**Hand-over after the visit to the packing hall**

The customer packs by hand at two tables and carries cartons between them. They want a long flat belt conveyor to join the tables. We expect to build 300 a year, for halls like this one.

- **Fit:** the table edges stand 11,020 mm apart. The gap between belt and table may be 30 mm at most at each end. Cartons as short as 200 mm must not tip into it.
- **Goods:** cartons up to 350 mm wide and 25 kg each, never more than 120 kg on the belt in all.
- **Rate:** 2,000 cartons an hour at 1 m pitch, in either direction. People pick from the belt, so no faster than 50 m/min.
- **Sides:** cartons are slid on and off along the whole length. Nothing may stand higher than the belt.
- **Height:** belt surface adjustable from 800 to 1,000 mm. The concrete floor is up to 15 mm out of level and takes M10 anchors.
- **Room:** 800 mm overall width, controls included. The floor cleaner needs 350 mm clear height between the supports.
- **Way in:** a corridor that passes loads up to 7 m long. Complete machine 350 kg at most.
- **Supply and surroundings:** 380 V three-phase with neutral and earth. Indoors, dry, with cardboard dust; electrical enclosures to IP54.
- **Safety:** a lockable main switch, an emergency stop at each end, and controls at least 600 mm above the floor. With the covers on, no finger may reach a running nip.

We are a general machine builder with welding, machining, sheet-metal and painting shops. Outside firms supply castings, forgings, mouldings, extrusions, stampings, springs, timber work, plating and the usual catalogue parts.

---

**What the hall asks of the machine**

I make the conveyor 11,000 mm long, which leaves 10 mm from the frame to each table and 20.5 mm from the belt. I design for 150 kg on the belt, against the 120 kg asked. At 1 m pitch, 2,000 cartons an hour needs 33 m/min, and the ceiling is 50, so I aim at 42.

**1. A sliding belt, not a bed of rollers**

A 200 mm carton needs three rollers under it, so a pitch of about 66 mm and some 165 rollers. At about 1 kg each they would take nearly half the allowed mass. Instead the belt slides on 15 mm plywood faced with 1 mm phenolic laminate.

The price is friction. With 11 kg of belt on the upper run and a coefficient of 0.3, the pull is 10 × (150 + 11) × 0.3 = 483 N.

A 25 kg carton in the middle of the 362 mm between the ledges gives 250 × 362 / 4 = 22.6 N m. Where the groove leaves 9.5 mm of plywood, a strip 200 mm wide sees 7.5 MPa. Birch plywood has a characteristic bending strength of at least 30 MPa, but the model names no species, so birch must be specified.

**2. The drive under the bed, small pulleys at the ends**

A 150 mm drive drum at one end would put about 97 mm between the belt's last level point and the table. A 200 mm carton tips at 100 mm. With 75 mm end pulleys the distance is 60 mm. The drum therefore hangs under the bed, where it also pulls equally well in both directions.

The take-up sits there too. Its travel changes the belt path by about 290 mm. An end pulley doing the same would move 145 mm, and the gap allows 30.

**3. A motor lying across, with a chain**

On the end of the drum, a 395 mm inline gearmotor would reach 631 mm from the middle and make the machine about 900 mm wide, even with the controls on its side. So it lies across the conveyor, beside the drum, and a 10B-1 chain joins the two outside the near plate.

- Speed: 1,400 / 12.9 × 17/21 × π × 0.152 m = 42 m/min.
- Drum torque: 0.55 kW at 94% gives 45.5 N m at the gearmotor and 56 N m at the drum.
- Pull: 56 N m / 0.076 m = 740 N, against 483 N needed.

**4. Grip on the drum**

The belt runs in an S round a 60 mm take-up pulley and the drum, which it wraps by at least 209°. At 0.3% stretch each strand carries about 960 N. At full pull the strands are at 1,330 and 590 N, a ratio of 2.25. With friction of 0.3 the wrap holds e^(0.3 × 3.65) = 3.0.

The drum has 11 mm of cast polyurethane lagging. Its S355 shaft is 40 mm thick with 25 mm journals. I estimate a stress range of 28 MPa at the plug welds against a limit of 41.5, still to be tested.

**5. Keeping 11 m of reversing belt straight**

The belt is 400 mm wide between rails 410 mm apart, so it has 5 mm a side. Crowned pulleys alone would need careful tracking in both directions. I add a V-guide 8 mm wide under the belt, running in an 11 mm deck groove: 1.5 mm of play each way. The pulley and drum grooves are 12 mm wide, so that the deck leads.

Screws square each end pulley by ±5 mm through holes in the end caps. Others shift each snub roller's far end by ±6 mm through windows in the cover strip.

**6. Rails that do several jobs**

Each rail is a 120 × 25 mm aluminium extrusion with a 4 mm web, a ledge for the deck and a T-slot underneath for stands and drive. Its outward channel hides screw heads and, on the far side, carries the stop cables. Folded steel would need the ledge and slot added. At 6.5 km of rail a year, an extrusion die is justified.

The rails come in lengths of 6,000, 4,200 and 600 mm. Each section has its own deck panels, so the bed parts at its splices.

The longest span between stands is 3,020 mm. With each rail's second moment at about 1.5 million mm⁴, 1,500 N spread over that span bends the pair 2.6 mm. The drive, some 70 kg hung near the middle of the same span, adds about 2 mm. With both loads at mid-span, 2,200 × 3,020 / 4 N mm on two rails of about 25,000 mm³ each gives 33 MPa, against a proof stress of 170 for 6063-T6.

**7. Stands set without steps**

A row of pin holes can't follow an uneven floor. Each of the ten legs is a 30 mm square tube over a 25 mm one, clamped by two M10 bolts 40 mm apart. The range is 720 to 1,120 mm, and 105 mm of overlap is left at the top.

At 10 N m one bolt presses with about 5 kN. Friction of 0.15 on two faces then holds 1.5 kN. The worst foot carries about 1.3 kN, with all the goods over one stand. With one bolt that margin would be thin, so each leg has a second within the overlap. The two hold 3.0 kN, 2.3 times the load, and the grip must still be tested.

**8. Closing the nips**

A bar fills the wedge between deck and end pulley, with its nose 3 mm from the pulley. Sheet guards and trays lie 4 mm from the return belt. One folded sheet closes the drum's housing below and at both ends.

The 20.5 mm between belt and table would let a finger in, and at the delivering end the belt runs down into it. So the sheet guard under each end pulley goes on round its front in three bends, and ends 5 mm below the belt's top. Its faces lie 43.5 mm from the pulley's middle and the belt 39.5, which leaves 4 mm at its mouth. The 14 mm from guard to table lie between fixed parts. Slots let the guard follow the squaring by 5 mm each way.

By a rough sum, 100 N on the middle of the guard's upper edge moves it 0.9 mm by twisting the sheet and 0.8 mm by bending it, so it stays off the belt. That too is to be tested.

**9. Controls on the far side**

The starter box hangs outside the far rail with its controls 605 mm up at the lowest setting. A stop button faces up beside each end pulley. The main switch is a lockable motor breaker, and its handle must be at 0 before the lid opens.

**How the pieces are made**

- **Rails, cross members, nip bars, cover strips:** extruded, then sawn, and drilled, milled or pierced as needed. The wall layout stays constant along the length.
- **End caps, joint covers, bearing cups:** injection moulded, with thin walls and draft.
- **Side plates, guards, box, hangers:** laser-cut and mostly bent. Three hundred sets don't justify press tools, and bends get an inside radius of one thickness.
- **Pulleys, axles, drum:** turned. The drum's journals are finished after welding.
- **Pulley holders and take-up blocks:** milled.
- **Stands:** sawn tube, welded and powder-coated.
- **Deck:** routed plywood with glued facings.
- **Bought:** belt, gearmotor, chain, sprockets, bearings, switchgear, hinges, glands and fasteners.

**Order of assembly**

1. Build the pulleys and rollers.
2. Screw each bed section together with its return rollers and deck, and load the slot nuts.
3. Splice the sections and fit the snub rollers.
4. Build the drive as a unit, bolt it under the bed and add the take-up screws.
5. Bolt on the stands, then slide in the end pulleys with their holders and set the nip bars.
6. Thread the open belt with the take-up slack, splice it hot and tension it.
7. Fit guards, starter box and cables, then strips, covers and end caps. Last, run the belt and track it with the covers on, but stop it whenever an end pulley is squared and its guard moved.

For delivery the bed is parted at its splices, and the belt is spliced on site.

**Check against the brief**

| Target | Verdict |
|---|---|
| Belt-to-table gaps 30 mm at most | Met: 20.5 mm, or 25.5 with a pulley squared fully inward |
| 200 mm cartons don't tip into the gap | Met by geometry: 65 mm unsupported at most |
| Carton width 350 mm | Met: 400 mm belt |
| 25 kg a carton, 120 kg in all | Drive and rails met by calculation for 150 kg in all: 740 N against 483, and 33 MPa against 170. Deck met once birch is specified; leg clamps to be tested |
| 2,000 an hour, under 50 m/min, both ways | Met: about 2,500 at 42 m/min |
| Nothing above the belt | Met: joint covers are highest, 0.7 mm below it |
| Belt height 800 to 1,000 mm | Range met: 720 to 1,120 mm; grip of the leg clamps to be tested |
| Floor 15 mm out of level, M10 anchors | Met: each foot sets separately and has 11 mm holes |
| Width 800 mm | Met: 694 mm over screw heads and switch handle, 710 with stops on the near side |
| 350 mm clear between supports | Met: 394 mm under the drive at the lowest setting; the crossbars within each stand lie lower |
| Loads up to 7 m | Met: about 6.25 m at most, with end cap and splice plates left on |
| Mass 350 kg | 267 to 297 kg estimated; to be weighed |
| 380 V supply | Met: 380 V three-phase motor, 220 V control from phase to neutral, five-pole inlet |
| IP54 | To be tested; the gearmotor, inlet, stop stations and the lid's switch and button heads must also be ordered to it, as their specifications name no class yet |
| Lockable switch, stop at each end, controls 600 mm up | Switch and height met: lowest controls' centres at 605 mm, or 685 with the belt at 800. Emergency stops not met until they have two channels and stand on both sides |
| No finger in a nip | Guarded at the tables too, with 4 mm left at the belt; all to be tested with a test finger, and open until nip bar and guard follow a squared pulley |
| 300 a year | Processes chosen for it; not costed |

**Weak spots, of which I accept only the last two**

- The stop circuit has one channel. It doesn't detect a welded contactor or a short between a stop cable's cores. It needs two-channel buttons and cables, two contactors in series and a safety relay that checks them before each start; their room in the starter box has to be worked out. The model that follows has neither this change nor the next one, and both hold up its release.
- All emergency stops are on the far side. From the near side one reaches across the bed. The near rail must carry a stop button at each end too, at the cost of two more cables. Their way to the starter box and their terminals in it have to be worked out together with the two channels.
- Over-tightening the belt to about 0.5% stretch uses up the drum shaft's fatigue margin. The take-up has the travel for it, so before release the shaft must be made thicker, or each screw given a stop that is set at 0.3%.
- The nip bar doesn't move with its pulley. After squaring by more than 2 mm it must be reset, with the belt slack. The guard round the pulley's front must be moved with the pulley at every squaring, with the belt stopped. If either is forgotten, a nip can open, so both must be redesigned to move with the axle; the model doesn't have this yet.
- The two take-up screws aren't linked and must be turned equally.
- The chain needs monthly oiling.

design.py (build123d, millimetres) builds the pieces and their assembly, and ends with product, the parts list, where each made piece names the folder of its shop programs. Its other words: bodies: what moves as one, the first standing still; joins: how the copies of a body hold; joints: a tree, each at 0 in the pose drawn; stops: copies that meet at the end of a range; couples: gears, screws, belts and cables; followers: pushed along until they touch; order: each copy with the way it comes from, and how far; show: about six seconds of the product at work; carries: the load of its use; yearly: how many are made in a year; spec: the ratings, loads, sizes and flows of such a product; drives: what moves each axis; tools: tool points with their payload; harnesses: wires and cables with their ends, holds and runs, cut to length. Part 1 of 5:

FILE: design.py
"""Slider-bed belt conveyor, 11 m x 400 mm, with a chain-driven centre drive, on five telescopic stands."""

from functools import cache
from itertools import pairwise
from math import acos, atan2, cos, degrees, hypot, pi, radians, sin, sqrt, tan

from build123d import *


X, Y, Z = Vector(1, 0, 0), Vector(0, 1, 0), Vector(0, 0, 1)
NEAR, FAR = SIDES = (-1, 1)
TAIL, HEAD = ENDS = (-1, 1)
ON_BASE = (Align.CENTER, Align.CENTER, Align.MIN)
UNDER_TOP = (Align.CENTER, Align.CENTER, Align.MAX)

# ---------------------------------------------------------------- main sizes
LENGTH = 11000
BELT_TOP, BELT_W, BELT_T = 720, 400, 2
SEAM_X, SEAM_W, SEAM_DEPTH = 3910, 10, 0.4
NIP_GAP = 4
BELT_STRETCH = 0.003  # at its working tension
GUIDE_W, GUIDE_TIP, GUIDE_H = 8, 5, 5  # notched V-guide K8, welded along the middle of the belt's fabric face
GROOVE_DEPTH, DECK_GROOVE_W = 6.5, 11  # the deck leads the guide within 1.5 each way, in both directions of travel
WHEEL_GROOVE_W, WHEEL_GROOVE_FLOOR = 12, 8  # in end pulleys and drum; wider than the deck's, so that the guide doesn't climb
CARTON, CARTON_X = (300, 200, 100), -5280  # the goods, set down at the tail end

# ---------------------------------------------------------------- bed
# A rail's own y starts at its inner face, its own z at its underside.
FRAME_W = 460
RAIL_W, RAIL_H, RAIL_WALL, RAIL_R = 25, 120, 4, 1.5
RAIL_Y = FRAME_W / 2 - RAIL_W
RAIL_TOP = BELT_TOP - BELT_T
RAIL_Z = RAIL_TOP - RAIL_H
WEB_Y = RAIL_Y + RAIL_WALL
CAP_NOSE = 100
RAIL_END = LENGTH / 2 - CAP_NOSE
JOINTS_X = (600, 4800)
SECTIONS = dict(tail=(-RAIL_END, JOINTS_X[0]), middle=JOINTS_X, head=(JOINTS_X[1], RAIL_END))
RAIL_FOOT_H, LIP_T, LIP_LOW, LIP_HIGH = 15.5, 2.5, 19.5, 112
DIE_R = 0.5  # the small corners of the extrusions
CLIP_GROOVE_Y, CLIP_GROOVE_W, CLIP_GROOVE_DEPTH = 19.5, 3, 0.8
SLOT_MOUTH, SLOT_LIP, SLOT_W, SLOT_WALL, SLOT_DEPTH = 8.2, 4.5, 20, 7, 12.25  # slot I8
SLOT_Y = RAIL_Y + RAIL_W / 2
DECK_T, DECK_GAP, DECK_END = 15, 1, RAIL_END - 45
DECK_PANELS = dict(tail=3, middle=2, head=1)  # each section has its own, so that the bed parts at its splices
FACING_T, FACING_LEAD, FACING_HOLE = 1, 0.7, 14  # the hard laminate on which the belt slides
DECK_SPANS = {name: (max(x0, -DECK_END), min(x1, DECK_END)) for name, (x0, x1) in SECTIONS.items()}
DECK_PITCH = {name: (x1 - x0) / DECK_PANELS[name] for name, (x0, x1) in DECK_SPANS.items()}
DECK_L = {name: pitch - DECK_GAP for name, pitch in DECK_PITCH.items()}
DECKS_X = {name: [x0 + (k + 0.5) * DECK_PITCH[name] for k in range(DECK_PANELS[name])] for name, (x0, _) in DECK_SPANS.items()}
DECK_SCREWS_DX = dict(tail=(-900, -300, 300, 900), middle=(-960, -320, 320, 960), head=(-190, 190))
DECK_SCREWS_X = [x + dx for name in SECTIONS for x in DECKS_X[name] for dx in DECK_SCREWS_DX[name]]
DECK_SCREW_Y, DECK_SINK = 189, 1
LEDGE_W, LEDGE_T = 24, 3
LEDGE_H = RAIL_H - FACING_T - DECK_T
DECK_W, REBATE_Y = 2 * RAIL_Y - DECK_GAP, RAIL_Y - LEDGE_W - DECK_GAP
DECK_SINK_R = 5.6 + DECK_SINK  # ISO 10642 M5
CROSS_W, CROSS_H, CROSS_WALL, CROSS_BOSS, CROSS_PORT_DZ, CROSS_TAP = 30, 32, 2.5, 11, 9, 20  # the V-guide of the return run passes below
CROSS_PORT_D = 5  # the screw ports have the core size of M6
CROSS_MID_H = LEDGE_H - CROSS_H / 2
CROSS_END = 200  # one so far from each end of a section, and one under each long panel's middle and joint
CROSS_X = sorted([
    *(x for x0, x1 in SECTIONS.values() for x in (x0 + CROSS_END, x1 - CROSS_END)),
    *(DECK_SPANS[name][0] + k * DECK_PITCH[name] / 2 for name in ("tail", "middle") for k in range(1, 2 * DECK_PANELS[name])),
])
EARTHED_CROSS_X = CROSS_X[2]  # serrated washers under its screws earth the near rails
END_HOLES_DX, END_HOLES_H = (50, 120), (32, 90)  # at each end of each rail
SPLICE_L, SPLICE_H, SPLICE_T = 280, 82, 8
SPLICE_MID_H, SPLICE_WINDOW = sum(END_HOLES_H) / 2, (110, 22, 5)  # the stop cable's plug and socket lie in the window
SPLICE_HOLES = [(e * dx, h - SPLICE_MID_H) for e in ENDS for dx in END_HOLES_DX for h in END_HOLES_H]

# ---------------------------------------------------------------- strips, covers, caps
STRIP_T, STRIP_BULGE, STRIP_LAP, STRIP_END_GAP = 1.6, 4, 1.5, 5
BARB, BARB_L, SNAP_PLAY = 0.6, 2, 0.05
STRIP_LEG_T, STRIP_BARB, STRIP_PLAY = 1.4, 0.8, 0.35  # two extrusions meet here, with their wide tolerances
COVER_L, COVER_T, COVER_ARM_T, COVER_BULGE = 105, 1.5, 1.2, 6  # the upper arm lies below the belt's face
COVER_BARB_L, ROOT_R = 8, 0.8  # ROOT_R rounds the inside corners of mouldings
COVER_CATCH_Y = CLIP_GROOVE_Y + CLIP_GROOVE_W / 2 - SNAP_PLAY
COVER_PEG_DX, COVER_PEG_H, COVER_PEG_HOLE = 7, 12, (4.5, 3)  # two pegs hold a cover in its place along the rail
COVER_PEG_D, COVER_PEG_L, COVER_PEG_IN, COVER_PEG_CORE = 4, 6.5, 2.5, (2.3, 5.8)  # cored down to the wall
STRIP_CLIP_X, STRIP_CLIP_L = 4530, 24
HATCH_DX, HATCH_H = 27, 40  # under each joint cover, the far strips are cut back for the fingers that part the stop cable
CAP_LAP, CAP_W, CAP_CHIN, CAP_CHIN_H, CAP_R = 50, 36, 50, 28, 6
CAP_BULGE, CAP_CREASE_H, CAP_WELL_D, CAP_SCREW = 5, 22, 10.5, (22, 104)
CAP_WALL, CAP_PLAY, DRAFT = 2.5, 0.3, 1
CAP_KEY_HOLE = 10  # in the nose, for the squaring screw's hexagon key
CAP_PEG, CAP_REST, PEG_HOLE, PEG_D, PEG_WALL, PEG_IN = (22, 44), (64, 56), 10, 9.7, 1.1, 5  # in the pulley holder, and on it
CAP_RIBS_X, CAP_RIB, CAP_RIB_Y, CAP_RIB_GAP = (44, 66), (1, 4), 6, 0.5  # a hand's weight goes through them into the holder

# ---------------------------------------------------------------- pulleys and rollers
FACE_W, CROWN_FLAT = 406, 160
PULLEY_D, PULLEY_END_D, PULLEY_SEAT = 75, 74, 69
PULLEY_PIPE, PULLEY_BORE = 76.1, 56.1  # pipe 76.1 x 10
PULLEY_DX, PULLEY_H = 50, RAIL_H - PULLEY_D / 2
PULLEY_X, PULLEY_Z = RAIL_END + PULLEY_DX, RAIL_Z + PULLEY_H
BEARING_BORE, BEARING_D, BEARING_W, BEARING_Y = 20, 47, 14, 187  # bearing 6204, sealed on both sides
HUB_L, HUB_BORE, LEAD_IN, CHAMFER, SHOULDER_R = 22, 41, 0.5, 1, 0.8
HUB_FLOOR = BEARING_Y - (FACE_W / 2 - HUB_L)
PRESS, RING_PRESS, CUP_PRESS = 0.04, 0.01, 0.09  # hub in tube, H7/r6; a bearing's turning outer ring, M7; turned cup
AXLE_SEAT_D, AXLE_END_D, SNUB_TAP = BEARING_BORE - 0.01, BEARING_BORE - 0.1, 18  # g6: the standing inner ring slides
RING_FLOAT = 0.25  # of an inner ring, to its shoulder and to its circlip
AXLE_D, CIRCLIP_GROOVE_D, CIRCLIP_GROOVE_W, CIRCLIP_T = 25, 19, 1.3, 1.2  # DIN 471
HOLDER_T, HOLDER_TONGUE, HOLDER_NOSE, HOLDER_LOW, HOLDER_HIGH, HOLDER_CHIN = 15, 140, 73, 16, 115, 30
AXLE_FLATS, SQUARING, SLIDE_PLAY = 16, 5, 0.2
HOLDER_Y, CAP_SEAT_Y = WEB_Y + HOLDER_T / 2, RAIL_WALL + HOLDER_T
END_AXLE_Y, FLATS_Y, FLATS_W = WEB_Y + HOLDER_T, WEB_Y - SLIDE_PLAY, AXLE_FLATS - SLIDE_PLAY
FINGER_T, FINGER_DX, FINGER_TAB, FINGER_RISE, FINGER_SCREWS = 2.5, (3, 51), 21, 15, ((20, 24), (39, 24))
FINGER_TOP = RAIL_H - PULLEY_D - BELT_T - NIP_GAP
NIP_BAR_DX, NIP_BAR_H = (-43, 31), (LEDGE_H + LEDGE_T, RAIL_H - 0.5)  # from the rail's end and underside; its nose is 3 from the pulley
NIP_BAR_LAND, NIP_BAR_BEVEL, NIP_GROOVE_W, NIP_NOTCH_DX = 1.5, 30, 14, 20
NIP_SCREW_DX, NIP_SETTING, NIP_WELL_W, NIP_WELL_DEPTH = -25, 2, 11, 4.5  # slots let it follow the pulley's squaring
LEDGE_NUTS_X = sorted([*DECK_SCREWS_X, *(e * (RAIL_END + NIP_SCREW_DX) for e in ENDS)])
CHEEK_T, CHEEK_PLAY, CHEEK_AXLE_SLOT = RAIL_WALL - FINGER_T, 0.6, 22  # flush with the rail's inner face
RETURN_Z, SAG, SAG_R = 657, 3, 30000  # underside of the return run, and how it hangs between rollers
SNUB_D, SNUB_BORE, SNUBS_X, TRACKING = 60, 40, (-2600, -2000), 6  # tube 60 x 10, also for the take-up pulley
SNUB_Z = RETURN_Z - SNUB_D / 2
SNUB_BUSH, SNUB_PIVOT_HOLE = (8.4, 12, RAIL_WALL + 1), 12.2  # a snub axle swivels at its near end, and a screw moves its far end
TRACK_T, TRACK_H, TRACK_LOW, TRACK_SCREW_DZ, TRACK_TAP = 15, 30, 13, 11, 24  # flat 30 x 15
TRACK_BLOCK_DX, TRACK_ANCHOR_DX, TRACK_FIXING_DX = (-9, 9), (25, 55), 45  # from the snub axle toward the drive's middle
TRACK_FIXINGS_X = [x - e * TRACK_FIXING_DX for x, e in zip(SNUBS_X, ENDS)]
WINDOW, WINDOW_DX, WINDOW_H = (70, 30, 6), 17, 37  # in the far strip, over each tracking screw
ROLLER_D, ROLLER_BORE, ROLLER_SEAT, ROLLER_L, ROLLERS_X = 50, 46, 47, 401, (-4100, -200, 1300, 2700, 4100)
ROLLER_Z = RETURN_Z - ROLLER_D / 2
HEX_AF, HEX_HOLE, HEX_OUT, ROLLER_OVER = 11, 11.7, 11, 2 * RAIL_Y - 1  # hex roller
CUP_L, CUP_WALL, CUP_BEARING_D, CUP_BEARING_W, CUP_RING_D, CUP_RING_L = 12, 2, 32, 10, 18, 16
CUP_SHOULDER, CUP_RIBS, CUP_RIB_T, CUP_CORNER = 1, 8, 1.5, 0.5
CUP_BEAD, CUP_BEAD_Z, CUP_BEAD_RAMP, CUP_BEAD_PLAY = 0.3, 7, 0.7, 0.2  # it snaps behind a step in the tube
E_CLIP_D, E_CLIP_T, E_GROOVE_W = 9, 1.1, 1.15  # DIN 6799
SPRING_D, SPRING_WIRE, SPRING_COILS, SPRING_L, SPRING_FREE = 16, 1.2, 5, 30, 42  # one at each end; 16 N as fitted, 30 N with the axle pushed in
CUP_RING_Y, HEX_END_Y = ROLLER_OVER / 2 - CUP_RING_L, ROLLER_OVER / 2 + HEX_OUT
SPRING_Y = CUP_RING_Y - SPRING_L
E_CLIP_Y = SPRING_Y - E_CLIP_T
GUARD_T, CORNER_GAP = 1.5, 0.2
TRAY_W, TRAY_H, TRAY_TAB, TRAY_TAB_H, TRAY_SCREW_DX, TRAY_PILOT_D = 76, 53, 28, 36, 56, 3.7
TRAY_END_Y, TRAY_SCREW_DZ = RAIL_Y - 3 * GUARD_T, ROLLER_D / 2 - NIP_GAP

# ---------------------------------------------------------------- drive
DRIVE_X0, DRIVE_KNEE_X, BULKHEAD_X, DRIVE_X1 = -2700, -2130, -1880, -1610
DRIVE_DEPTH, DRIVE_TIP_H = 200, 53
DRIVE_Z = RAIL_Z - DRIVE_DEPTH
SLOPE = atan2(DRIVE_DEPTH - DRIVE_TIP_H, DRIVE_KNEE_X - DRIVE_X0)
PLATE_T, PLATE_OUT = 5, 236
PLATE_IN, PLATE_NECK_Z, PLATE_X1 = PLATE_OUT - PLATE_T, RAIL_Z - 3 * PLATE_T, {NEAR: DRIVE_X1, FAR: BULKHEAD_X}
HANGERS_X = {NEAR: (-2560, -2320, -2070, -1820, -1630), FAR: (-2560, -2320, -2070, -1920)}
SPREADER, SPREADER_TAP, SPREADER_SCREW_Y, GUARD_END_X = 20, 20, 170, -2644
BOTTOM_T, GUARD_EDGE_Y, GUARD_NECK_Y, GUARD_HOLE_D = 2, PLATE_IN - 0.5, RAIL_Y - 1, 7.5
DRUM_X, DRUM_Z = -1995, RAIL_Z - DRIVE_DEPTH / 2
DRUM_D, DRUM_END_D, DRUM_TUBE_D = 150, 148, 128
DRUM_PIPE, DRUM_BORE = 130, 120  # tube 130 x 5
PLUG_D, PLUG_T, PLUG_RECESS, PLUG_PLAY, PLUG_BEVEL, PLUG_VENT_D = 122, 12, 20, 0.1, 5, 12
SHAFT_D, JOURNAL_D, SLIP = 40, 25, 0.02
CENTRE_DEPTH = 5  # the 60 degree centre holes in the drum shaft
KEY_W, KEY_H, KEY_L, KEY_IN_SHAFT, KEY_IN_HUB = 8, 7, 22, 4, 3.3  # keyed shaft 25, DIN 6885
KEY_CHAMFER, KEYWAY_R = 0.3, 0.5
UNIT_PITCH, UNIT_FLANGE, UNIT_H, UNIT_BOSS_D, UNIT_RING_D = 99, 16, 27, 64, 34  # UCFL 205
UNIT_RING = (1.7, 35.8)  # the inner ring, from the unit's base
UNIT_W, UNIT_EAR, UNIT_SET_SCREW_H, UNIT_SET_SCREWS = 68, 15.5, 30.5, (30, 150)
DRUM_WINDOW_D, CARRIER, CARRIER_PITCH = DRUM_D + 4, 170, 140  # the drum comes out through the far side plate, with its bearing
CARRIER_SCREWS = [(e * CARRIER_PITCH / 2, s * CARRIER_PITCH / 2) for e in ENDS for s in SIDES]
CARRIER_OUT, SHAFT_FLOAT = PLATE_OUT + PLATE_T, 4  # only the far shoulder meets its bearing
SHAFT_SHOULDERS_Y = (SHAFT_FLOAT - PLATE_OUT - UNIT_RING[0], PLATE_OUT - UNIT_RING[1])
SHAFT_ENDS_Y = (-304, 233)
CHAIN_PITCH, CHAIN_ROLLER, CHAIN_INNER, CHAIN_LINKS, CHAIN_Y = 15.875, 10.16, 9.65, 54, -279  # chain 10B-1
CHAIN_PIN_D, CHAIN_PIN_L = 5.08, 19.6
MOTOR_TEETH, DRUM_TEETH, TOOTH_W, TOOTH_SEAT_R, TOOTH_FLANK = 17, 21, 9, 5.2, 40  # ISO 606
TOOTH_TIP, TOOTH_BEVEL, TOOTH_BEVEL_H = 3.5, 1.6, 7  # above the pitch circle; the sides' lead into the chain
SPROCKET_L, SPROCKET_HUB_D, SPROCKET_SCREW_Z = 28, 50, 19
FREE_LINKS = CHAIN_LINKS - (MOTOR_TEETH + DRUM_TEETH) / 2
CHAIN_CENTRES = round(CHAIN_PITCH / 4 * (FREE_LINKS + sqrt(FREE_LINKS**2 - 2 * ((DRUM_TEETH - MOTOR_TEETH) / pi) ** 2)), 1)
MOTOR_X = DRUM_X + CHAIN_CENTRES
MOTOR_D, MOTOR_L = 140, 395
MOTOR_FLANGE, MOTOR_SPIGOT, MOTOR_CIRCLE, MOTOR_SHAFT_L = 120, 80, 100, 50
TERMINAL_BOX, TERMINAL_BOX_OUT, TERMINAL_BOX_Z, MOTOR_GLAND_AT = 90, 122, 241, (18, 98)
TERMINAL_LID_T, TERMINAL_LID_SCREWS, OIL_PLUG_Z = 6, 72, 85
MOTOR_RPM, GEAR_RATIO, MOTOR_WATTS, EFFICIENCY = 1400, 12.9, 550, 0.94
MOTOR_PLATE, MOTOR_BOLTS, MOTOR_SHIFT, LUG_W, LUG_H = 170, (124, 140), 6, 40, 32
TAKE_UP_Z, TAKE_UP_STROKE, TAKE_UP_USED = 575, 150, 92  # at the slack stop the belt has 109 to spare for its splice
TAKE_UP_SLACK_X = DRUM_X - 105
TAKE_UP_X = TAKE_UP_SLACK_X - TAKE_UP_USED
BLOCK_L, BLOCK_W, BLOCK_LOW, BLOCK_HIGH, TONGUE_H, TONGUE_T, STUB_D = 40, 25, 27, 13, 8, 4.5, 16
STUB_PLAY, STUB_BORE_L, STUB_SETTING = 0.05, 20, 0.5  # the blocks are set on the axle to suit the side plates
SCREW_D, SCREW_DZ, SCREW_HOLE, SCREW_END_PLAY, TAKE_UP_ROD_L = 10, -17, 10.2, 0.3, 640
LOCK_SCREW_L, LOCK_PAD_D, LOCK_PAD_T = 10, 4, 1.5
SCREW_DY, SCREW_Z = PLATE_IN - SLOT_Y, TAKE_UP_Z + SCREW_DZ
GUARD_SHOULDERS = ((BULKHEAD_X, RAIL_Z - 2 * PLATE_T - 1), (GUARD_END_X, SCREW_Z - 7))  # under the flanges and the screws
BRACKET_H, BRACKET_SCREWS_DX, BRACKET_SCREW_DZ = 45, 11, 13
BRACKET_LOW = BRACKET_H + SCREW_DZ - BLOCK_HIGH
BRACKET_X, CHAIN_BRACKET_X = DRIVE_X0 + BLOCK_L / 2, -1846
JACK_W, JACK_DY = 30, 21  # an open spanner swings between the chain tension screw and the side plate
CHAIN_GUARD_L, CHAIN_GUARD_H, CHAIN_GUARD_W = 500, 197, 73
CHAIN_GUARD_X, CHAIN_GUARD_Z = DRIVE_X1 - CHAIN_GUARD_L / 2, DRIVE_Z + CHAIN_GUARD_H / 2
POST_D, POST_L, POST_TAP, POSTS = 16, CHAIN_GUARD_W - GUARD_T, 17, ((-2088, 470), (-1835, 572), (-1835, 422))

# ---------------------------------------------------------------- stands
STANDS_X, STANDS_TURN = (-5170, -3370, -350, 2360, 4950), (180, 180, 180, 180, 0)
LEG_Y, LEG, INSERT, STUB, TUBE_WALL, TUBE_R = 240, 30, 25, 20, 2, 3
TUBE_PLAY = (LEG - INSERT) / 2 - TUBE_WALL
INSERT_WALL, INSERT_R = 3, 4.5  # thick, so that the clamp bolt doesn't dent it
PIVOT_Z, PIVOT_HOLE, LOCK_R, TILT = 576, 8.4, 53, 35
LEG_Z0, LEG_Z1, CLAMPS_Z, LIFT = 10, PIVOT_Z + 10, (50, 90), 400  # both clamp bolts still meet the inner tube at full height
HEAD_PLATE_L, HEAD_PLATE_H, HEAD_PLATE_T, HEAD_PLATE_CORNER, HEAD_BOLT_DX = 145, 101, 4, 30, 52
HEAD_FACE_Y, HEAD_TOP = LEG_Y + LEG / 2, RAIL_Z - PIVOT_Z
HEAD_NECK = HEAD_TOP - 3 * HEAD_PLATE_T
FOOT_L, FOOT_W, FOOT_T, ANCHOR_PITCH = 110, 30, 4, 84  # a drill passes the clamp bolt's head
SPACER_D, SPACER_BORE, SPACER_L = 16, 9, LEG - 2 * TUBE_WALL - 0.5  # in the leg, so that the pivot bolts don't crush it
INSERT_L = PIVOT_Z - LOCK_R - SPACER_D / 2 - FOOT_T  # fully in, it meets the lower spacer
CROSSBAR_Z, CROSSBAR_L, CROSSBAR_BOLT_Y, STUB_L = 272, 420, 170, 100

# ---------------------------------------------------------------- starter box and emergency stops
# The box's own x and y run right and up as one faces its lid, from the middle of its back.
BOX_X, BOX_Y, BOX_Z = -3030, 245, 605  # outside the far rail; its controls are over 600 up at the lowest belt height
BOX_L, BOX_H, BOX_DEPTH, BOX_RIM, GASKET_T, GASKET_FREE, LID_T = 400, 146, 100, 20, 2, 3, 2
BOX_WALL_H, BOX_INSIDE_L, LID = BOX_DEPTH - LID_T, BOX_L - 2 * GUARD_T, (BOX_L + 2 * BOX_RIM, BOX_H + 2 * BOX_RIM, 3)
GASKET, GASKET_WINDOW = (LID[0] - 2, LID[1] - 2, 3), (BOX_L, BOX_H, 2)  # length, height, corner radius
LID_Y = BOX_Y + BOX_DEPTH + GASKET_T
LID_SCREW_OUT, LID_SCREW_PITCH, LID_SPACER = 11, 130, (5.3, 8, GASKET_T)  # the lid is screwed down onto spacers that lie in its gasket
GASKET_HOLE = LID_SPACER[1] - 0.3  # it grips the spacer
LID_SCREWS = [((k - 1.5) * LID_SCREW_PITCH, s * (BOX_H / 2 + LID_SCREW_OUT)) for k in range(4) for s in SIDES] + [(e * (BOX_L / 2 + LID_SCREW_OUT), 0) for e in ENDS]
HINGE_L, HINGE_KNUCKLE_L, HINGE_D, HINGE_LEAF_T, HINGE_REACH, HINGE_DY, HINGE_GAP = 60, 30, 14, 4, 23, 45, 2  # two weld-on butt hinges carry the lid
HINGE_PIN_D, HINGE_PIN_HEAD, HINGE_HEEL, LID_SWING = 6, (10, 2), (12, 5), 95  # a heel on the lid's knuckle meets the box's leaf
HINGE_X = -(LID[0] + HINGE_D) / 2 - HINGE_GAP
PANEL_STUDS = [(e * 170, s * 45) for e in ENDS for s in SIDES]
PANEL_L, PANEL_H, PANEL_T = 364, 110, 2
HANGER_W, HANGER_T, BOX_HANGER_DX, BOX_HANGER_DROP, STOP_BOLT_DX = 65, 4, 100, 56, 18
HAT_X, HAT_L, HAT_W, HAT_H, HAT_SCREW_DX = 40, 280, 35, 7.5, 132  # DIN rail 35 x 7.5
SWITCH_BODY, CONTACT_BLOCK, STOP_CABLE_D, PHASES_D, WIRE_D = (48, 48, 72), (24, 40, 40), 5.6, 6.4, 3
DEVICE_HOLE, DEVICE_NOTCH, DEVICE_LUG = 22.5, (3.2, 24.1), (3, 23.6)  # 22 hole; width and size across of its notch, and of the lug in it
BUTTON_TRAVEL, MAIN_THROW, SWITCH_THROW = 4, 90, 60
BARREL_D, BEZEL_D, RING_NUT_D, RING_NUT_H, ESCUTCHEON = 22, 29, 28, 8, (64, 64, 4)  # 22 device
FRONT_T, FRONT_PEG_D, FRONT_PEG_PITCH = 4, 4, 48  # two pegs in the lid keep the main switch's front from turning
BARREL_L, LUG_L, STEM_D, STEM_HOLE, STEM_L = 14, 3, 6, 6.1, 24  # each head's stem reaches into its switch or contact block
BLADE_W, BLADE_T, BLADE_L, BLADE_REACH = 20, 3, 9, 30  # lid coupling: a blade on each handle's stem floats 2 each way in the slot of its switch's rotor
ROTOR_D, ROTOR_L, ROTOR_SLOT_DEPTH, COUPLING_FLOAT, COUPLING_LEAD = 28, 36, 13, 2, 3
THROAT, THROAT_FLARE, DEVICE_FRONT = (26, 11), 30, 3  # the blade passes this funnel in the switch's front only at 0
SWITCH_AT, START_AT, STOP_AT, EMERGENCY_AT = (135, 0), (-70, 0), (-110, 0), (-155, 0)
BREAKER_X, CONTACTOR_X, FUSE_X, TERMINALS_X, EARTHS_X = 74.5, 10, -29, (-52, -58, -64), (100, -46, -70)
EARTH_STUD_AT, LID_STUD_AT, RING_T = (135, 28), (-45, 56), 1  # x and depth in the top wall; x and y on the lid
MAIN_AT = (BREAKER_X, 0)
BOND_AT, BOND_H = (45, -45), 36  # the frame's earth lead runs from the box's back to the far rail's web
BREAKER, CONTACTOR, FUSE, TERMINAL = (45, 90, 72), (45, 58, 72), (18, 82, 68), (6, 48, 36)  # wide, high, deep
END_BRACKET, END_BRACKETS_X = (8, 44, 30), (-77, 48, 107, 163)  # each switch is clamped between two, in line with its handle
GLAND_DY, GLAND_HIGH, GLAND_LOW, SMALL_ENTRY, LARGE_ENTRY, INLET_THREAD_L = 55, 40, -27, 12, 20, 9
STOP_X, STOP_Y, STOP_CASE, STOP_CORNER, STOP_DEPTH, STOP_SCREW_DY = 5290, 295, 68, 6, 50, 20  # beside each end pulley, facing up, a palm clear of the rail
STOPS_X = [e * STOP_X for e in ENDS]
CABLE_D, CABLE_Z, CABLE_CLIP_PITCH, CABLE_CLIP_DZ, CABLE_CLIP_T = 8, 530, 140, 13, 2
CABLE_CLIP_Z = CABLE_Z + CABLE_CLIP_DZ
CABLE_CLIPS = [(DRUM_X + (0.5 - k) * CABLE_CLIP_PITCH, CARRIER_OUT if k < 2 else PLATE_OUT) for k in range(5)]  # x and y
NOTCH_W, NOTCH_H, NOTCH_DX, NOTCH_TIE_DX = 25, 40, 110, 80  # a stop cable leaves the rail's channel by a notch in the strip, so far from its gland and its last tie
NOTCHES_X = {e: (e * (STOP_X - STOP_CASE / 2 - NOTCH_DX), BOX_X + e * (BOX_L / 2 + NOTCH_DX)) for e in ENDS}
MOUNT, MOUNT_H, MOUNT_PITCH, CABLE_LANE_H = 19, 4.5, 580, SPLICE_MID_H  # the lane passes between the screw heads in the rail's channel
PLUG_L, PLUG_SLACK, PLUG_Y = 46, 6, WEB_Y + 12  # the M12 power plug and socket at each rail joint; the slack lets them be drawn apart
LANES_X = {TAIL: (-4520, -3970), HEAD: (4535, 4160, *(JOINTS_X[0] + (k + 0.5) * MOUNT_PITCH for k in range(5, -6, -1)))}
MOUNTS_X = {e: (NOTCHES_X[e][0] - e * NOTCH_TIE_DX, *LANES_X[e], NOTCHES_X[e][1] + e * NOTCH_TIE_DX) for e in ENDS}
MOTOR_TIE_AT, PANEL_TIES_AT = (-105, 52), ((-115, -8), (38, -42))  # x and depth on the box's bottom; x and y on the mounting plate
ROOF_TIES_AT = ((112, 14), (65, 44))  # x and depth under the box's top
BOX_LOOM_AT, LID_LOOM_AT = (-100, 76), (-125, 46)  # the lid's loom in its two clips: x and depth on the box's bottom; x and y on the lid

# ---------------------------------------------------------------- fasteners
CLEAR = {4: 4.5, 5: 5.5, 6: 6.6, 8: 9, 10: 11, 14: 15.5}
HEXAGON = {5: 8, 6: 10, 8: 13, 10: 16, 14: 21}
BOLT_HEAD_H = {8: 5.3, 10: 6.4, 14: 8.8}
NUT_H = {5: 4.7, 6: 5.2, 8: 6.8, 10: 8.4, 14: 12.8}
THIN_NUT_H = {10: 5}
WASHER = {5: (5.3, 10, 1), 8: (8.4, 16, 1.6), 10: (10.5, 20, 2)}
CAP_HEAD = {5: (8.5, 4), 6: (10, 5), 8: (13, 6)}
BUTTON_HEAD = {5: (9.5, 2.75, 3), 6: (10.5, 3.3, 4), 8: (14, 4.4, 5)}
WASHER_T, CLINCH_HOLE, GLAND_NUT_H, ENTRY_DEPTH = WASHER[8][2], 6.4, 4, 24
WELD_NUT, WELD_NUT_HOLE = {8: (6.5, 14), 10: (8, 17)}, {8: 10.5, 10: 12.5}  # DIN 929: height and flats; the hole for its pilot
WELD_STUD_L, COLLAR_D, COLLAR_H = 16, 10, 6  # the collar seats the mounting plate or an earth lug
SERRATED = {5: (5.3, 10, 0.6), 6: (6.4, 11, 0.7), 8: (8.4, 15, 0.8)}  # washers DIN 6798 A, drawn pressed flat
SEAL_T, SEAL_FREE, SEAL_LAND = 1.2, 1.5, 2  # rubber washers under the glands, the inlet and the 22 mm heads; drawn free
PANEL_Y = BOX_Y + GUARD_T + COLLAR_H
DEVICE_Y = PANEL_Y + PANEL_T + HAT_H


# ================================================================ sketch and feature helpers
def at(x, y, z, way=Z, along=None):
    """A place whose own z points along way."""
    return Location(Plane((x, y, z), x_dir=along or (Z if abs(way.X) > 0.99 else X), z_dir=way))


def side_plane(y):
    """The x-z plane at y; it extrudes toward -y."""
    return Plane.XZ.offset(-y)


def outline(points, plane=Plane.XZ, radius=0):
    """A closed outline. radius rounds all its corners; a third number in a point rounds that one."""
    with BuildSketch(plane) as sketch:
        with BuildLine():
            Polyline(*(point[:2] for point in points), close=True)
        make_face()
        if radius:
            fillet(sketch.vertices(), radius)
        for u, v, corner in (point for point in points if len(point) == 3):
            fillet(sketch.vertices().sort_by_distance((u, v))[0], corner)
    return sketch.sketch


def both_ends(half):
    """A turned profile (r, z) that is the same at both ends."""
    return [*half, *((r, -z, *corner) for r, z, *corner in reversed(half))]


def folded(points, t, plane):
    """The section of a sheet bent along these points of its middle, with an inside radius of one thickness."""
    with BuildSketch(plane) as sketch:
        with BuildLine():
            middle = FilletPolyline(*points, radius=1.5 * t)
        trace(middle.edges(), line_width=t)
    return sketch.sketch


def square_tube(size, wall=TUBE_WALL, radius=TUBE_R):
    with BuildSketch() as sketch:
        RectangleRounded(size, size, radius)
        RectangleRounded(size - 2 * wall, size - 2 * wall, radius - wall, mode=Mode.SUBTRACT)
    return sketch.sketch


def hexagon(across_flats, z=0):
    with BuildSketch(Plane.XY.offset(z)) as sketch:
        RegularPolygon(across_flats / 2, 6, major_radius=False)
    return sketch.sketch


def holes(places, d, depth):
    """Holes into the part being built, each against the z of its place."""
    with Locations(*places):
        Cylinder(d / 2, depth, align=UNDER_TOP, mode=Mode.SUBTRACT)


def tapped(places, d, depth):
    """Blind threads, with the core hole three pitches deeper."""
    pitch = {5: 0.8, 6: 1, 8: 1.25}[d]
    holes(places, round(d - pitch, 1), depth + 3 * pitch)
    holes(places, d, depth)


def trough(span, depth, t):
    """The middle of a sheet with two sides folded up from z = 0."""
    u = (span - t) / 2
    return [(-u, depth), (-u, t / 2), (u, t / 2), (u, depth)]


def pan(length, width, depth, t):
    """Adds a sheet with four sides folded up from z = 0, corner to corner."""
    for span, run, plane in ((length, width, Plane.XZ), (width, length, Plane.YZ)):
        u = (span - t) / 2
        extrude(folded(trough(span, depth, t), t, plane), run / 2 - 2 * t, both=True)
        for s in SIDES:
            wall = [(s * (u - t / 2), 3 * t), (s * (u + t / 2), 3 * t), (s * (u + t / 2), depth), (s * (u - t / 2), depth)]
            extrude(outline(wall, plane), run / 2 - t - CORNER_GAP, both=True)


def wraps(wheels):
    """For a loop round wheels (x, z, r; r negative where it bends backward): the angles at which it meets and leaves each."""
    leave = [atan2(b[1] - a[1], b[0] - a[0]) + acos((a[2] - b[2]) / hypot(b[0] - a[0], b[1] - a[1])) for a, b in zip(wheels, [*wheels[1:], wheels[0]])]
    meet = [leave[-1], *leave[:-1]]
    return [(a, a - (a - b) % (2 * pi) if r > 0 else a + (b - a) % (2 * pi)) for (_, _, r), a, b in zip(wheels, meet, leave)]


def on_wheel(wheel, angle):
    return wheel[0] + wheel[2] * cos(angle), wheel[1] + wheel[2] * sin(angle)


def loop(wheels, plane):
    arcs = [[on_wheel(wheel, angle) for angle in (a, (a + b) / 2, b)] for wheel, (a, b) in zip(wheels, wraps(wheels))]
    with BuildSketch(plane) as sketch:
        with BuildLine():
            for arc, following in zip(arcs, [*arcs[1:], arcs[0]]):
                ThreePointArc(*arc)
                Line(arc[2], following[0])
        make_face()
    return sketch.sketch


# ================================================================ bed
@cache
def rail_section():
    """Its corners are square only where a barb catches or a cross member seats."""
    mid, floor = RAIL_W / 2, SLOT_W / 2 - (SLOT_DEPTH - SLOT_WALL)
    lip, roof, shelf = RAIL_W - LIP_T, RAIL_H - RAIL_WALL, LEDGE_H + LEDGE_T
    half = [(SLOT_MOUTH / 2, 0), (SLOT_MOUTH / 2, SLOT_LIP), (SLOT_W / 2, SLOT_LIP), (SLOT_W / 2, SLOT_WALL), (floor, SLOT_DEPTH)]
    slot = [*((mid - y, z, DIE_R) for y, z in half), *((mid + y, z, DIE_R) for y, z in reversed(half))]
    channel = [(y, z, DIE_R) for y, z in ((lip, RAIL_FOOT_H), (RAIL_WALL, RAIL_FOOT_H), (RAIL_WALL, roof), (lip, roof))]
    face = [(RAIL_W, 0, RAIL_R), (RAIL_W, LIP_LOW, DIE_R), (lip, LIP_LOW), *channel, (lip, LIP_HIGH), (RAIL_W, LIP_HIGH, DIE_R), (RAIL_W, RAIL_H, RAIL_R)]
    ledge = [(0, shelf, DIE_R), (-LEDGE_W, shelf, DIE_R), (-LEDGE_W, LEDGE_H, DIE_R), (0, LEDGE_H)]
    with BuildSketch(Plane.YZ) as sketch:
        add(outline([(0, 0, DIE_R), *slot, *face, (0, RAIL_H, DIE_R), *ledge], Plane.XY))
        with Locations((CLIP_GROOVE_Y, 0), (CLIP_GROOVE_Y, RAIL_H)):
            Rectangle(CLIP_GROOVE_W, 2 * CLIP_GROOVE_DEPTH, mode=Mode.SUBTRACT)
    return sketch.sketch


def rail_features(section, side):
    """Where a rail's web, ledge and outer face are drilled: (x, z), x from its own middle, z from its underside."""
    x0, x1 = SECTIONS[section]
    web = dict(
        ends=[(x, h) for dx in END_HOLES_DX for x in (x0 + dx, x1 - dx) for h in END_HOLES_H],
        cross=[(x, CROSS_MID_H + s * CROSS_PORT_DZ) for x in CROSS_X for s in SIDES],
        rollers=[(x, ROLLER_Z - RAIL_Z) for x in ROLLERS_X],
        trays=[(x + e * TRAY_SCREW_DX, ROLLER_Z - RAIL_Z) for x in ROLLERS_X for e in ENDS],
        snubs=[(x, SNUB_Z - RAIL_Z) for x in SNUBS_X if side == FAR],
        anchors=[(x, SNUB_Z - RAIL_Z) for x in TRACK_FIXINGS_X if side == FAR],
        pivots=[(x, SNUB_Z - RAIL_Z) for x in SNUBS_X if side == NEAR],
        bond=[(BOX_X, BOND_H)] if side == FAR else [],
        deck=[(x, LEDGE_H + LEDGE_T) for x in LEDGE_NUTS_X],
        pegs=[(x + e * COVER_PEG_DX, COVER_PEG_H) for x in ((*JOINTS_X, STRIP_CLIP_X) if side == FAR else JOINTS_X) for e in ENDS],
    )
    return {name: [(x - (x0 + x1) / 2, h) for x, h in places if x0 < x < x1] for name, places in web.items()}


WEB_HOLES = dict(ends=CLEAR[8], cross=CLEAR[6], trays=TRAY_PILOT_D, anchors=CLEAR[8], pivots=SNUB_PIVOT_HOLE, bond=CLEAR[5])


def rail(section, side):
    x0, x1 = SECTIONS[section]
    where = rail_features(section, side)
    with BuildPart() as part:
        extrude(rail_section(), (x1 - x0) / 2, both=True)
        with BuildSketch(side_plane(RAIL_WALL)):
            for name, d in WEB_HOLES.items():
                for place in where[name]:
                    with Locations(place):
                        Circle(d / 2)
            for place in where["rollers"]:
                with Locations(place):
                    RegularPolygon(HEX_HOLE / 2, 6, major_radius=False)  # roller frame
            for place in where["snubs"]:
                with Locations(place):
                    SlotCenterToCenter(2 * TRACKING, CLEAR[8])
        extrude(amount=RAIL_WALL, mode=Mode.SUBTRACT)
        holes([at(x, DECK_SCREW_Y - RAIL_Y, h) for x, h in where["deck"]], CLINCH_HOLE, LEDGE_T)
        holes([at(x, RAIL_W, h, Y) for x, h in where["pegs"]], *COVER_PEG_HOLE)
        if side == NEAR:
            mirror(about=Plane.XZ, mode=Mode.REPLACE)
    return part.part


def make_tail_rail_near():
    return rail("tail", NEAR)


def make_tail_rail_far():
    return rail("tail", FAR)


def make_middle_rail_near():
    return rail("middle", NEAR)


def make_middle_rail_far():
    return rail("middle", FAR)


def make_head_rail_near():
    return rail("head", NEAR)


def make_head_rail_far():
    return rail("head", FAR)


def cross_section():
    room_w, room_h = CROSS_W - 2 * CROSS_WALL, CROSS_H - 2 * CROSS_WALL
    with BuildSketch(Plane.XZ) as sketch:
        RectangleRounded(CROSS_W, CROSS_H, RAIL_R)
        Rectangle(room_w, room_h, mode=Mode.SUBTRACT)
        with PolarLocations(CROSS_PORT_DZ, 2, 90):
            Rectangle(CROSS_H / 2 - CROSS_PORT_DZ, CROSS_BOSS, align=(Align.MIN, Align.CENTER))
            Circle(CROSS_BOSS / 2)
            Circle(CROSS_PORT_D / 2, mode=Mode.SUBTRACT)
        room = sketch.face().inner_wires().sort_by(SortBy.LENGTH)[-1].vertices().group_by(Axis.Y)
        fillet(room[0] + room[-1], 2 * DIE_R)
    return sketch.sketch


@cache
def make_cross_member():
    with BuildPart() as part:
        extrude(cross_section(), RAIL_Y, both=True)
        holes([at(0, s * RAIL_Y, e * CROSS_PORT_DZ, Y * s) for s in SIDES for e in ENDS], 6, CROSS_TAP)
    return part.part


def splice_blank():
    with BuildSketch() as sketch:
        RectangleRounded(SPLICE_L, SPLICE_H, 5)
        RectangleRounded(*SPLICE_WINDOW, mode=Mode.SUBTRACT)
    return sketch.sketch


@cache
def make_splice_plate():
    with BuildPart() as part:
        extrude(splice_blank(), SPLICE_T)
        holes([at(x, y, SPLICE_T) for x, y in SPLICE_HOLES], 8, SPLICE_T)
    return part.part


@cache
def deck_panel(section):
    length = DECK_L[section]
    with BuildPart() as part:
        Box(length, DECK_W, DECK_T, align=ON_BASE)
        with Locations(*((0, s * RAIL_Y, 0) for s in SIDES)):
            Box(length, 2 * (RAIL_Y - REBATE_Y), LEDGE_T, align=ON_BASE, mode=Mode.SUBTRACT)
        with Locations((0, 0, DECK_T + FACING_T)):
            Box(length, DECK_GROOVE_W, GROOVE_DEPTH, align=UNDER_TOP, mode=Mode.SUBTRACT)
        with Locations(*((dx, s * DECK_SCREW_Y, DECK_T) for dx in DECK_SCREWS_DX[section] for s in SIDES)):
            CounterSinkHole(CLEAR[5] / 2, DECK_SINK_R, counter_sink_angle=90)
    return part.part


def make_tail_deck_panel():
    return deck_panel("tail")


def make_middle_deck_panel():
    return deck_panel("middle")


def make_head_deck_panel():
    return deck_panel("head")


@cache
def deck_facing(section):
    """One lies on each side of a panel's groove; its bevelled edge leads the V-guide. Its origin is over the panel's middle."""
    with BuildPart() as part:
        with Locations((0, DECK_GROOVE_W / 2, 0)):
            Box(DECK_L[section], (DECK_W - DECK_GROOVE_W) / 2, FACING_T, align=(Align.CENTER, Align.MIN, Align.MIN))
        chamfer(part.edges().group_by(Axis.Z)[-1].sort_by(Axis.Y)[:3], FACING_LEAD)
        holes([at(dx, DECK_SCREW_Y, FACING_T) for dx in DECK_SCREWS_DX[section]], FACING_HOLE, FACING_T)
    return part.part


def make_tail_deck_facing():
    return deck_facing("tail")


def make_middle_deck_facing():
    return deck_facing("middle")


def make_head_deck_facing():
    return deck_facing("head")


# ================================================================ strips, covers and caps
@cache
def strip_section():
    low, high = LIP_LOW - STRIP_LAP, LIP_HIGH + STRIP_LAP
    mid, catch = (low + high) / 2, RAIL_W - LIP_T - STRIP_PLAY
    root, leg = RAIL_W + STRIP_T / 2, LIP_LOW + SNAP_PLAY
    with BuildSketch(Plane.YZ) as sketch:
        with BuildLine():
            for y in (RAIL_W, RAIL_W + STRIP_T):
                ThreePointArc((y, low), (y + STRIP_BULGE, mid), (y, high))
            for z in (low, high):
                Line((RAIL_W, z), (RAIL_W + STRIP_T, z))
        make_face()
        hook = [(root, leg), (root, leg + STRIP_LEG_T), (catch - BARB_L, leg + STRIP_LEG_T), (catch - BARB_L, leg + 0.4), (catch, LIP_LOW - STRIP_BARB), (catch, leg)]
        Polygon(*hook, align=None)
        Polygon(*((y, 2 * mid - z) for y, z in reversed(hook)), align=None)
    return sketch.sketch


def strip(section):
    x0, x1 = SECTIONS[section]
    with BuildPart() as part:
        extrude(strip_section(), (x1 - x0) / 2 - STRIP_END_GAP, both=True)
    return part.part


@cache
def make_tail_strip():
    return strip("tail")


@cache
def make_middle_strip():
    return strip("middle")


@cache
def make_head_strip():
    return strip("head")


def strip_openings(section):
    """The far strip's cable notches, tracking windows and plug hatches, each as (shape, x, z), x from the strip's middle, z from the rail's underside."""
    x0, x1 = SECTIONS[section]
    with BuildSketch() as notch:
        Circle(NOTCH_W / 2)
        Rectangle(NOTCH_W, NOTCH_H - RAIL_FOOT_H, align=(Align.CENTER, Align.MAX))
    with BuildSketch() as window:
        RectangleRounded(*WINDOW)
    with BuildSketch() as hatch:
        SlotCenterToCenter(2 * HATCH_DX, HATCH_H)
    found = [(notch.sketch, x, NOTCH_H) for e in ENDS for x in NOTCHES_X[e]]
    found += [(window.sketch, x + e * WINDOW_DX, WINDOW_H) for x, e in zip(SNUBS_X, ENDS)]
    found += [(Pos(-e * HATCH_DX, 0) * hatch.sketch, x + e * HATCH_DX, SPLICE_MID_H) for x in JOINTS_X for e in ENDS]
    return [(shape, x - (x0 + x1) / 2, h) for shape, x, h in found if x0 < x < x1]


def far_strip(section):
    plain, openings = strip(section), strip_openings(section)
    with BuildPart() as part:
        add(plain)
        for shape, x, h in openings:
            extrude(Plane.XZ * Pos(x, h) * shape, 2 * RAIL_W, dir=Y, mode=Mode.SUBTRACT)
    return part.part


def make_tail_strip_far():
    return far_strip("tail")


def make_middle_strip_far():
    return far_strip("middle")


def make_head_strip_far():
    return far_strip("head")


def rail_clip(length):
    """A bowed cover over rail and strip; barbs at its ends catch in the rail's grooves, and two pegs enter the rail's face. Its z = 0 is the rail's middle."""
    half, root, catch, tip = RAIL_H / 2, RAIL_W + 1, COVER_CATCH_Y, COVER_CATCH_Y - BARB_L
    lean, back, top = (root - tip) * tan(radians(DRAFT)), root + COVER_T, half + COVER_ARM_T
    with BuildPart() as part:
        with BuildSketch(Plane.YZ) as sketch:
            with BuildLine():
                ThreePointArc((root, -half), (root + COVER_BULGE, 0), (root, half))
                ThreePointArc((back, -top), (back + COVER_BULGE, 0), (back, top))
                for s in SIDES:
                    Polyline((root, s * half), (tip, s * (half + lean)), (tip, s * (top + lean)), (back, s * top))
            make_face()
            fillet(sketch.vertices().group_by(Axis.X)[-2], ROOT_R)
            fillet(sketch.vertices().group_by(Axis.X)[-1], COVER_T)
        extrude(amount=length / 2, both=True)
        for d, height, taper, mode in ((COVER_PEG_D, COVER_PEG_L, -DRAFT, Mode.ADD), (*COVER_PEG_CORE, DRAFT, Mode.SUBTRACT)):
            with BuildSketch(side_plane(RAIL_W - COVER_PEG_IN)), Locations(*((e * COVER_PEG_DX, COVER_PEG_H - half) for e in ENDS)):
                Circle(d / 2)
            extrude(amount=-height, taper=taper, mode=mode)
        for s in SIDES:
            barb = [(tip, s * (half + lean)), (catch, s * (half - BARB)), (catch, s * (half + 1)), (tip, s * (half + 1))]
            for e in ENDS:
                extrude(outline(barb, Plane.YZ.offset(e * (length - COVER_BARB_L) / 2)), COVER_BARB_L / 2, both=True)
    return part.part


@cache
def make_joint_cover():
    return rail_clip(COVER_L)


def make_strip_clip():
    return rail_clip(STRIP_CLIP_L)

def cap_bow(inset):
    """The end cap seen along the conveyor: a flat band, and above its crease a bow like the strip's."""
    band = CAP_W - CAP_BULGE
    with BuildSketch(Plane.YZ) as sketch:
        with BuildLine():
            bow = ThreePointArc((band, CAP_CREASE_H), (CAP_W, (CAP_CREASE_H + RAIL_H) / 2), (band, RAIL_H))
            run_out = JernArc(bow @ 1, bow % 1, bow.radius, 2)
            Polyline(run_out @ 1, (-CAP_R, RAIL_H + CAP_R), (-CAP_R, -CAP_R), (band, -CAP_R), bow @ 0)
        make_face()
        if inset:
            offset(amount=-inset, kind=Kind.INTERSECTION)
        fillet(sketch.vertices().sort_by_distance((band, CAP_CREASE_H))[0], CAP_R + inset)
    return sketch.sketch


def cap_profile(inset):
    """The end cap seen from the side."""
    with BuildSketch() as sketch:
        Polygon((-CAP_LAP, 0), (CAP_NOSE - CAP_CHIN, 0), (CAP_NOSE, CAP_CHIN_H), (CAP_NOSE, RAIL_H), (-CAP_LAP, RAIL_H), align=None)
        if inset:
            offset(amount=-inset)
        fillet(sketch.vertices(), CAP_R - inset)
    return sketch.sketch


@cache
def cap_form(inset):
    """The end cap's drafted outside or, a wall further in, its hollow."""
    with BuildPart() as part:
        extrude(Plane.XZ * cap_profile(inset), CAP_W + CAP_WALL, dir=Y)
        draft(part.faces().filter_by(Plane.XZ, reverse=True), Plane.ZX, DRAFT)
        extrude(cap_bow(inset), 2 * CAP_NOSE, both=True, mode=Mode.INTERSECT)
        underside = part.faces().sort_by(Axis.Z)[0]
        fillet(underside.edges().sort_by(Axis.Y)[-1], CAP_WALL + 1 - inset)  # it runs on all round the side
    return part.part


def cap_pin(spot, d, start, taper=DRAFT):
    """A drafted round, from this y out through the end cap's side."""
    length = CAP_W - start
    with BuildPart() as part, Locations(at(spot[0], start, spot[1], Y)):
        Cone(d / 2, d / 2 + length * tan(radians(taper)), length, align=ON_BASE)
    return part.part


@cache
def cap_hollow():
    """In it stand the screw well and a tubular rest, which bear on the pulley holder, a tubular peg, which enters it, and two ribs above it."""
    well, tips = cap_pin(CAP_SCREW, CAP_WELL_D + 4, CAP_SEAT_Y), ((CAP_REST, CAP_SEAT_Y), (CAP_PEG, CAP_SEAT_Y - PEG_IN))
    tubes = [cap_pin(spot, PEG_D, tip, DRAFT / 2) - cap_pin(spot, PEG_D - 2 * PEG_WALL, tip, -DRAFT / 2) for spot, tip in tips]
    with BuildPart() as part:
        add(cap_form(CAP_WALL))
        add([well, *tubes], mode=Mode.SUBTRACT)
        fillet(part.edges(Select.NEW).sort_by(SortBy.LENGTH), ROOT_R)
        with BuildSketch(side_plane(CAP_RIB_Y)), Locations(*((x, HOLDER_HIGH + CAP_RIB_GAP) for x in CAP_RIBS_X)):
            Rectangle(*CAP_RIB, align=(Align.CENTER, Align.MIN))
        extrude(amount=-CAP_W, taper=-0.6 * DRAFT, mode=Mode.SUBTRACT)
    return part.part


def end_cap(mirrored):
    """Its origin is the end of the rail, at the inner face and underside."""
    floor, slope = CAP_SEAT_Y + CAP_WALL, tan(radians(DRAFT))
    with BuildPart() as part:
        add(cap_form(0))
        add(cap_hollow(), mode=Mode.SUBTRACT)
        # the skirt laps over the rail and the end of the strip
        rail_room = [(-2 * CAP_LAP, -RAIL_W), (CAP_PLAY + 2 * RAIL_W * slope, -RAIL_W), (CAP_PLAY, RAIL_W + CAP_PLAY, ROOT_R), (-2 * CAP_LAP, RAIL_W + CAP_PLAY)]
        extrude(outline(rail_room, Plane.XY), 2 * RAIL_H, both=True, mode=Mode.SUBTRACT)
        low, high, face = LIP_LOW - STRIP_LAP - 0.5, LIP_HIGH + STRIP_LAP + 0.5, RAIL_W + STRIP_T + CAP_PLAY
        with BuildSketch(Plane.YZ) as strip_room:
            with BuildLine():
                ThreePointArc((face, low), (face + STRIP_BULGE, (low + high) / 2), (face, high))
                Polyline((face, high), (RAIL_W, high + 0.2), (RAIL_W, low - 0.2), (face, low))
            make_face()
            fillet(strip_room.vertices().group_by(Axis.X)[-1], ROOT_R)
        extrude(amount=2 * CAP_LAP, dir=-X, mode=Mode.SUBTRACT)
        add(cap_pin(CAP_SCREW, CAP_WELL_D, floor), mode=Mode.SUBTRACT)
        fillet(part.edges(Select.LAST).sort_by(Axis.Y)[0], ROOT_R)
        holes([at(CAP_SCREW[0], floor, CAP_SCREW[1], Y)], CLEAR[5], CAP_WALL)
        holes([at(CAP_NOSE, HOLDER_Y - RAIL_Y, PULLEY_H, X)], CAP_KEY_HOLE, 2 * CAP_WALL)
        if mirrored:
            mirror(about=Plane.XZ, mode=Mode.REPLACE)
    return part.part


@cache
def make_end_cap_right():
    return end_cap(False)


@cache
def make_end_cap_left():
    return end_cap(True)


# ================================================================ pulleys and rollers
# The profiles of turned pieces are (r, z), each from an end face inward.
def crown(d, end_d, end=FACE_W / 2):
    return [(end_d / 2 - LEAD_IN, end), (end_d / 2, end - LEAD_IN), (d / 2, CROWN_FLAT / 2)]


def seat(d, bore, mouth, floor):
    """A counterbore with a lead-in, and a shoulder to press against."""
    return [(d / 2 + LEAD_IN, mouth), (d / 2, mouth - 2 * LEAD_IN), (d / 2, floor), (bore / 2, floor)]


def journal(d, end, shoulder, shoulder_d):
    """A chamfered shaft end, up to its rounded shoulder."""
    inward = 1 if shoulder > end else -1
    return [(d / 2 - CHAMFER, end), (d / 2, end + inward * CHAMFER), (d / 2, shoulder, SHOULDER_R), (shoulder_d / 2, shoulder)]


def cup_seat():
    """In a return roller's tube; it widens behind the cup's bead."""
    mouth, room = ROLLER_L / 2, ROLLER_SEAT / 2 + CUP_BEAD + CUP_BEAD_PLAY / 4
    step, floor = mouth - CUP_BEAD_Z + CUP_BEAD_PLAY, mouth - CUP_L - LEAD_IN
    return [*seat(ROLLER_SEAT, ROLLER_BORE, mouth, step)[:3], (room, step - CUP_BEAD_RAMP), (room, floor), (ROLLER_BORE / 2, floor)]


def hub_rim():
    r = (PULLEY_SEAT + PRESS) / 2
    return [(r - LEAD_IN, HUB_L), (r, HUB_L - LEAD_IN), (r, 2 * LEAD_IN), (r - LEAD_IN, 0)]
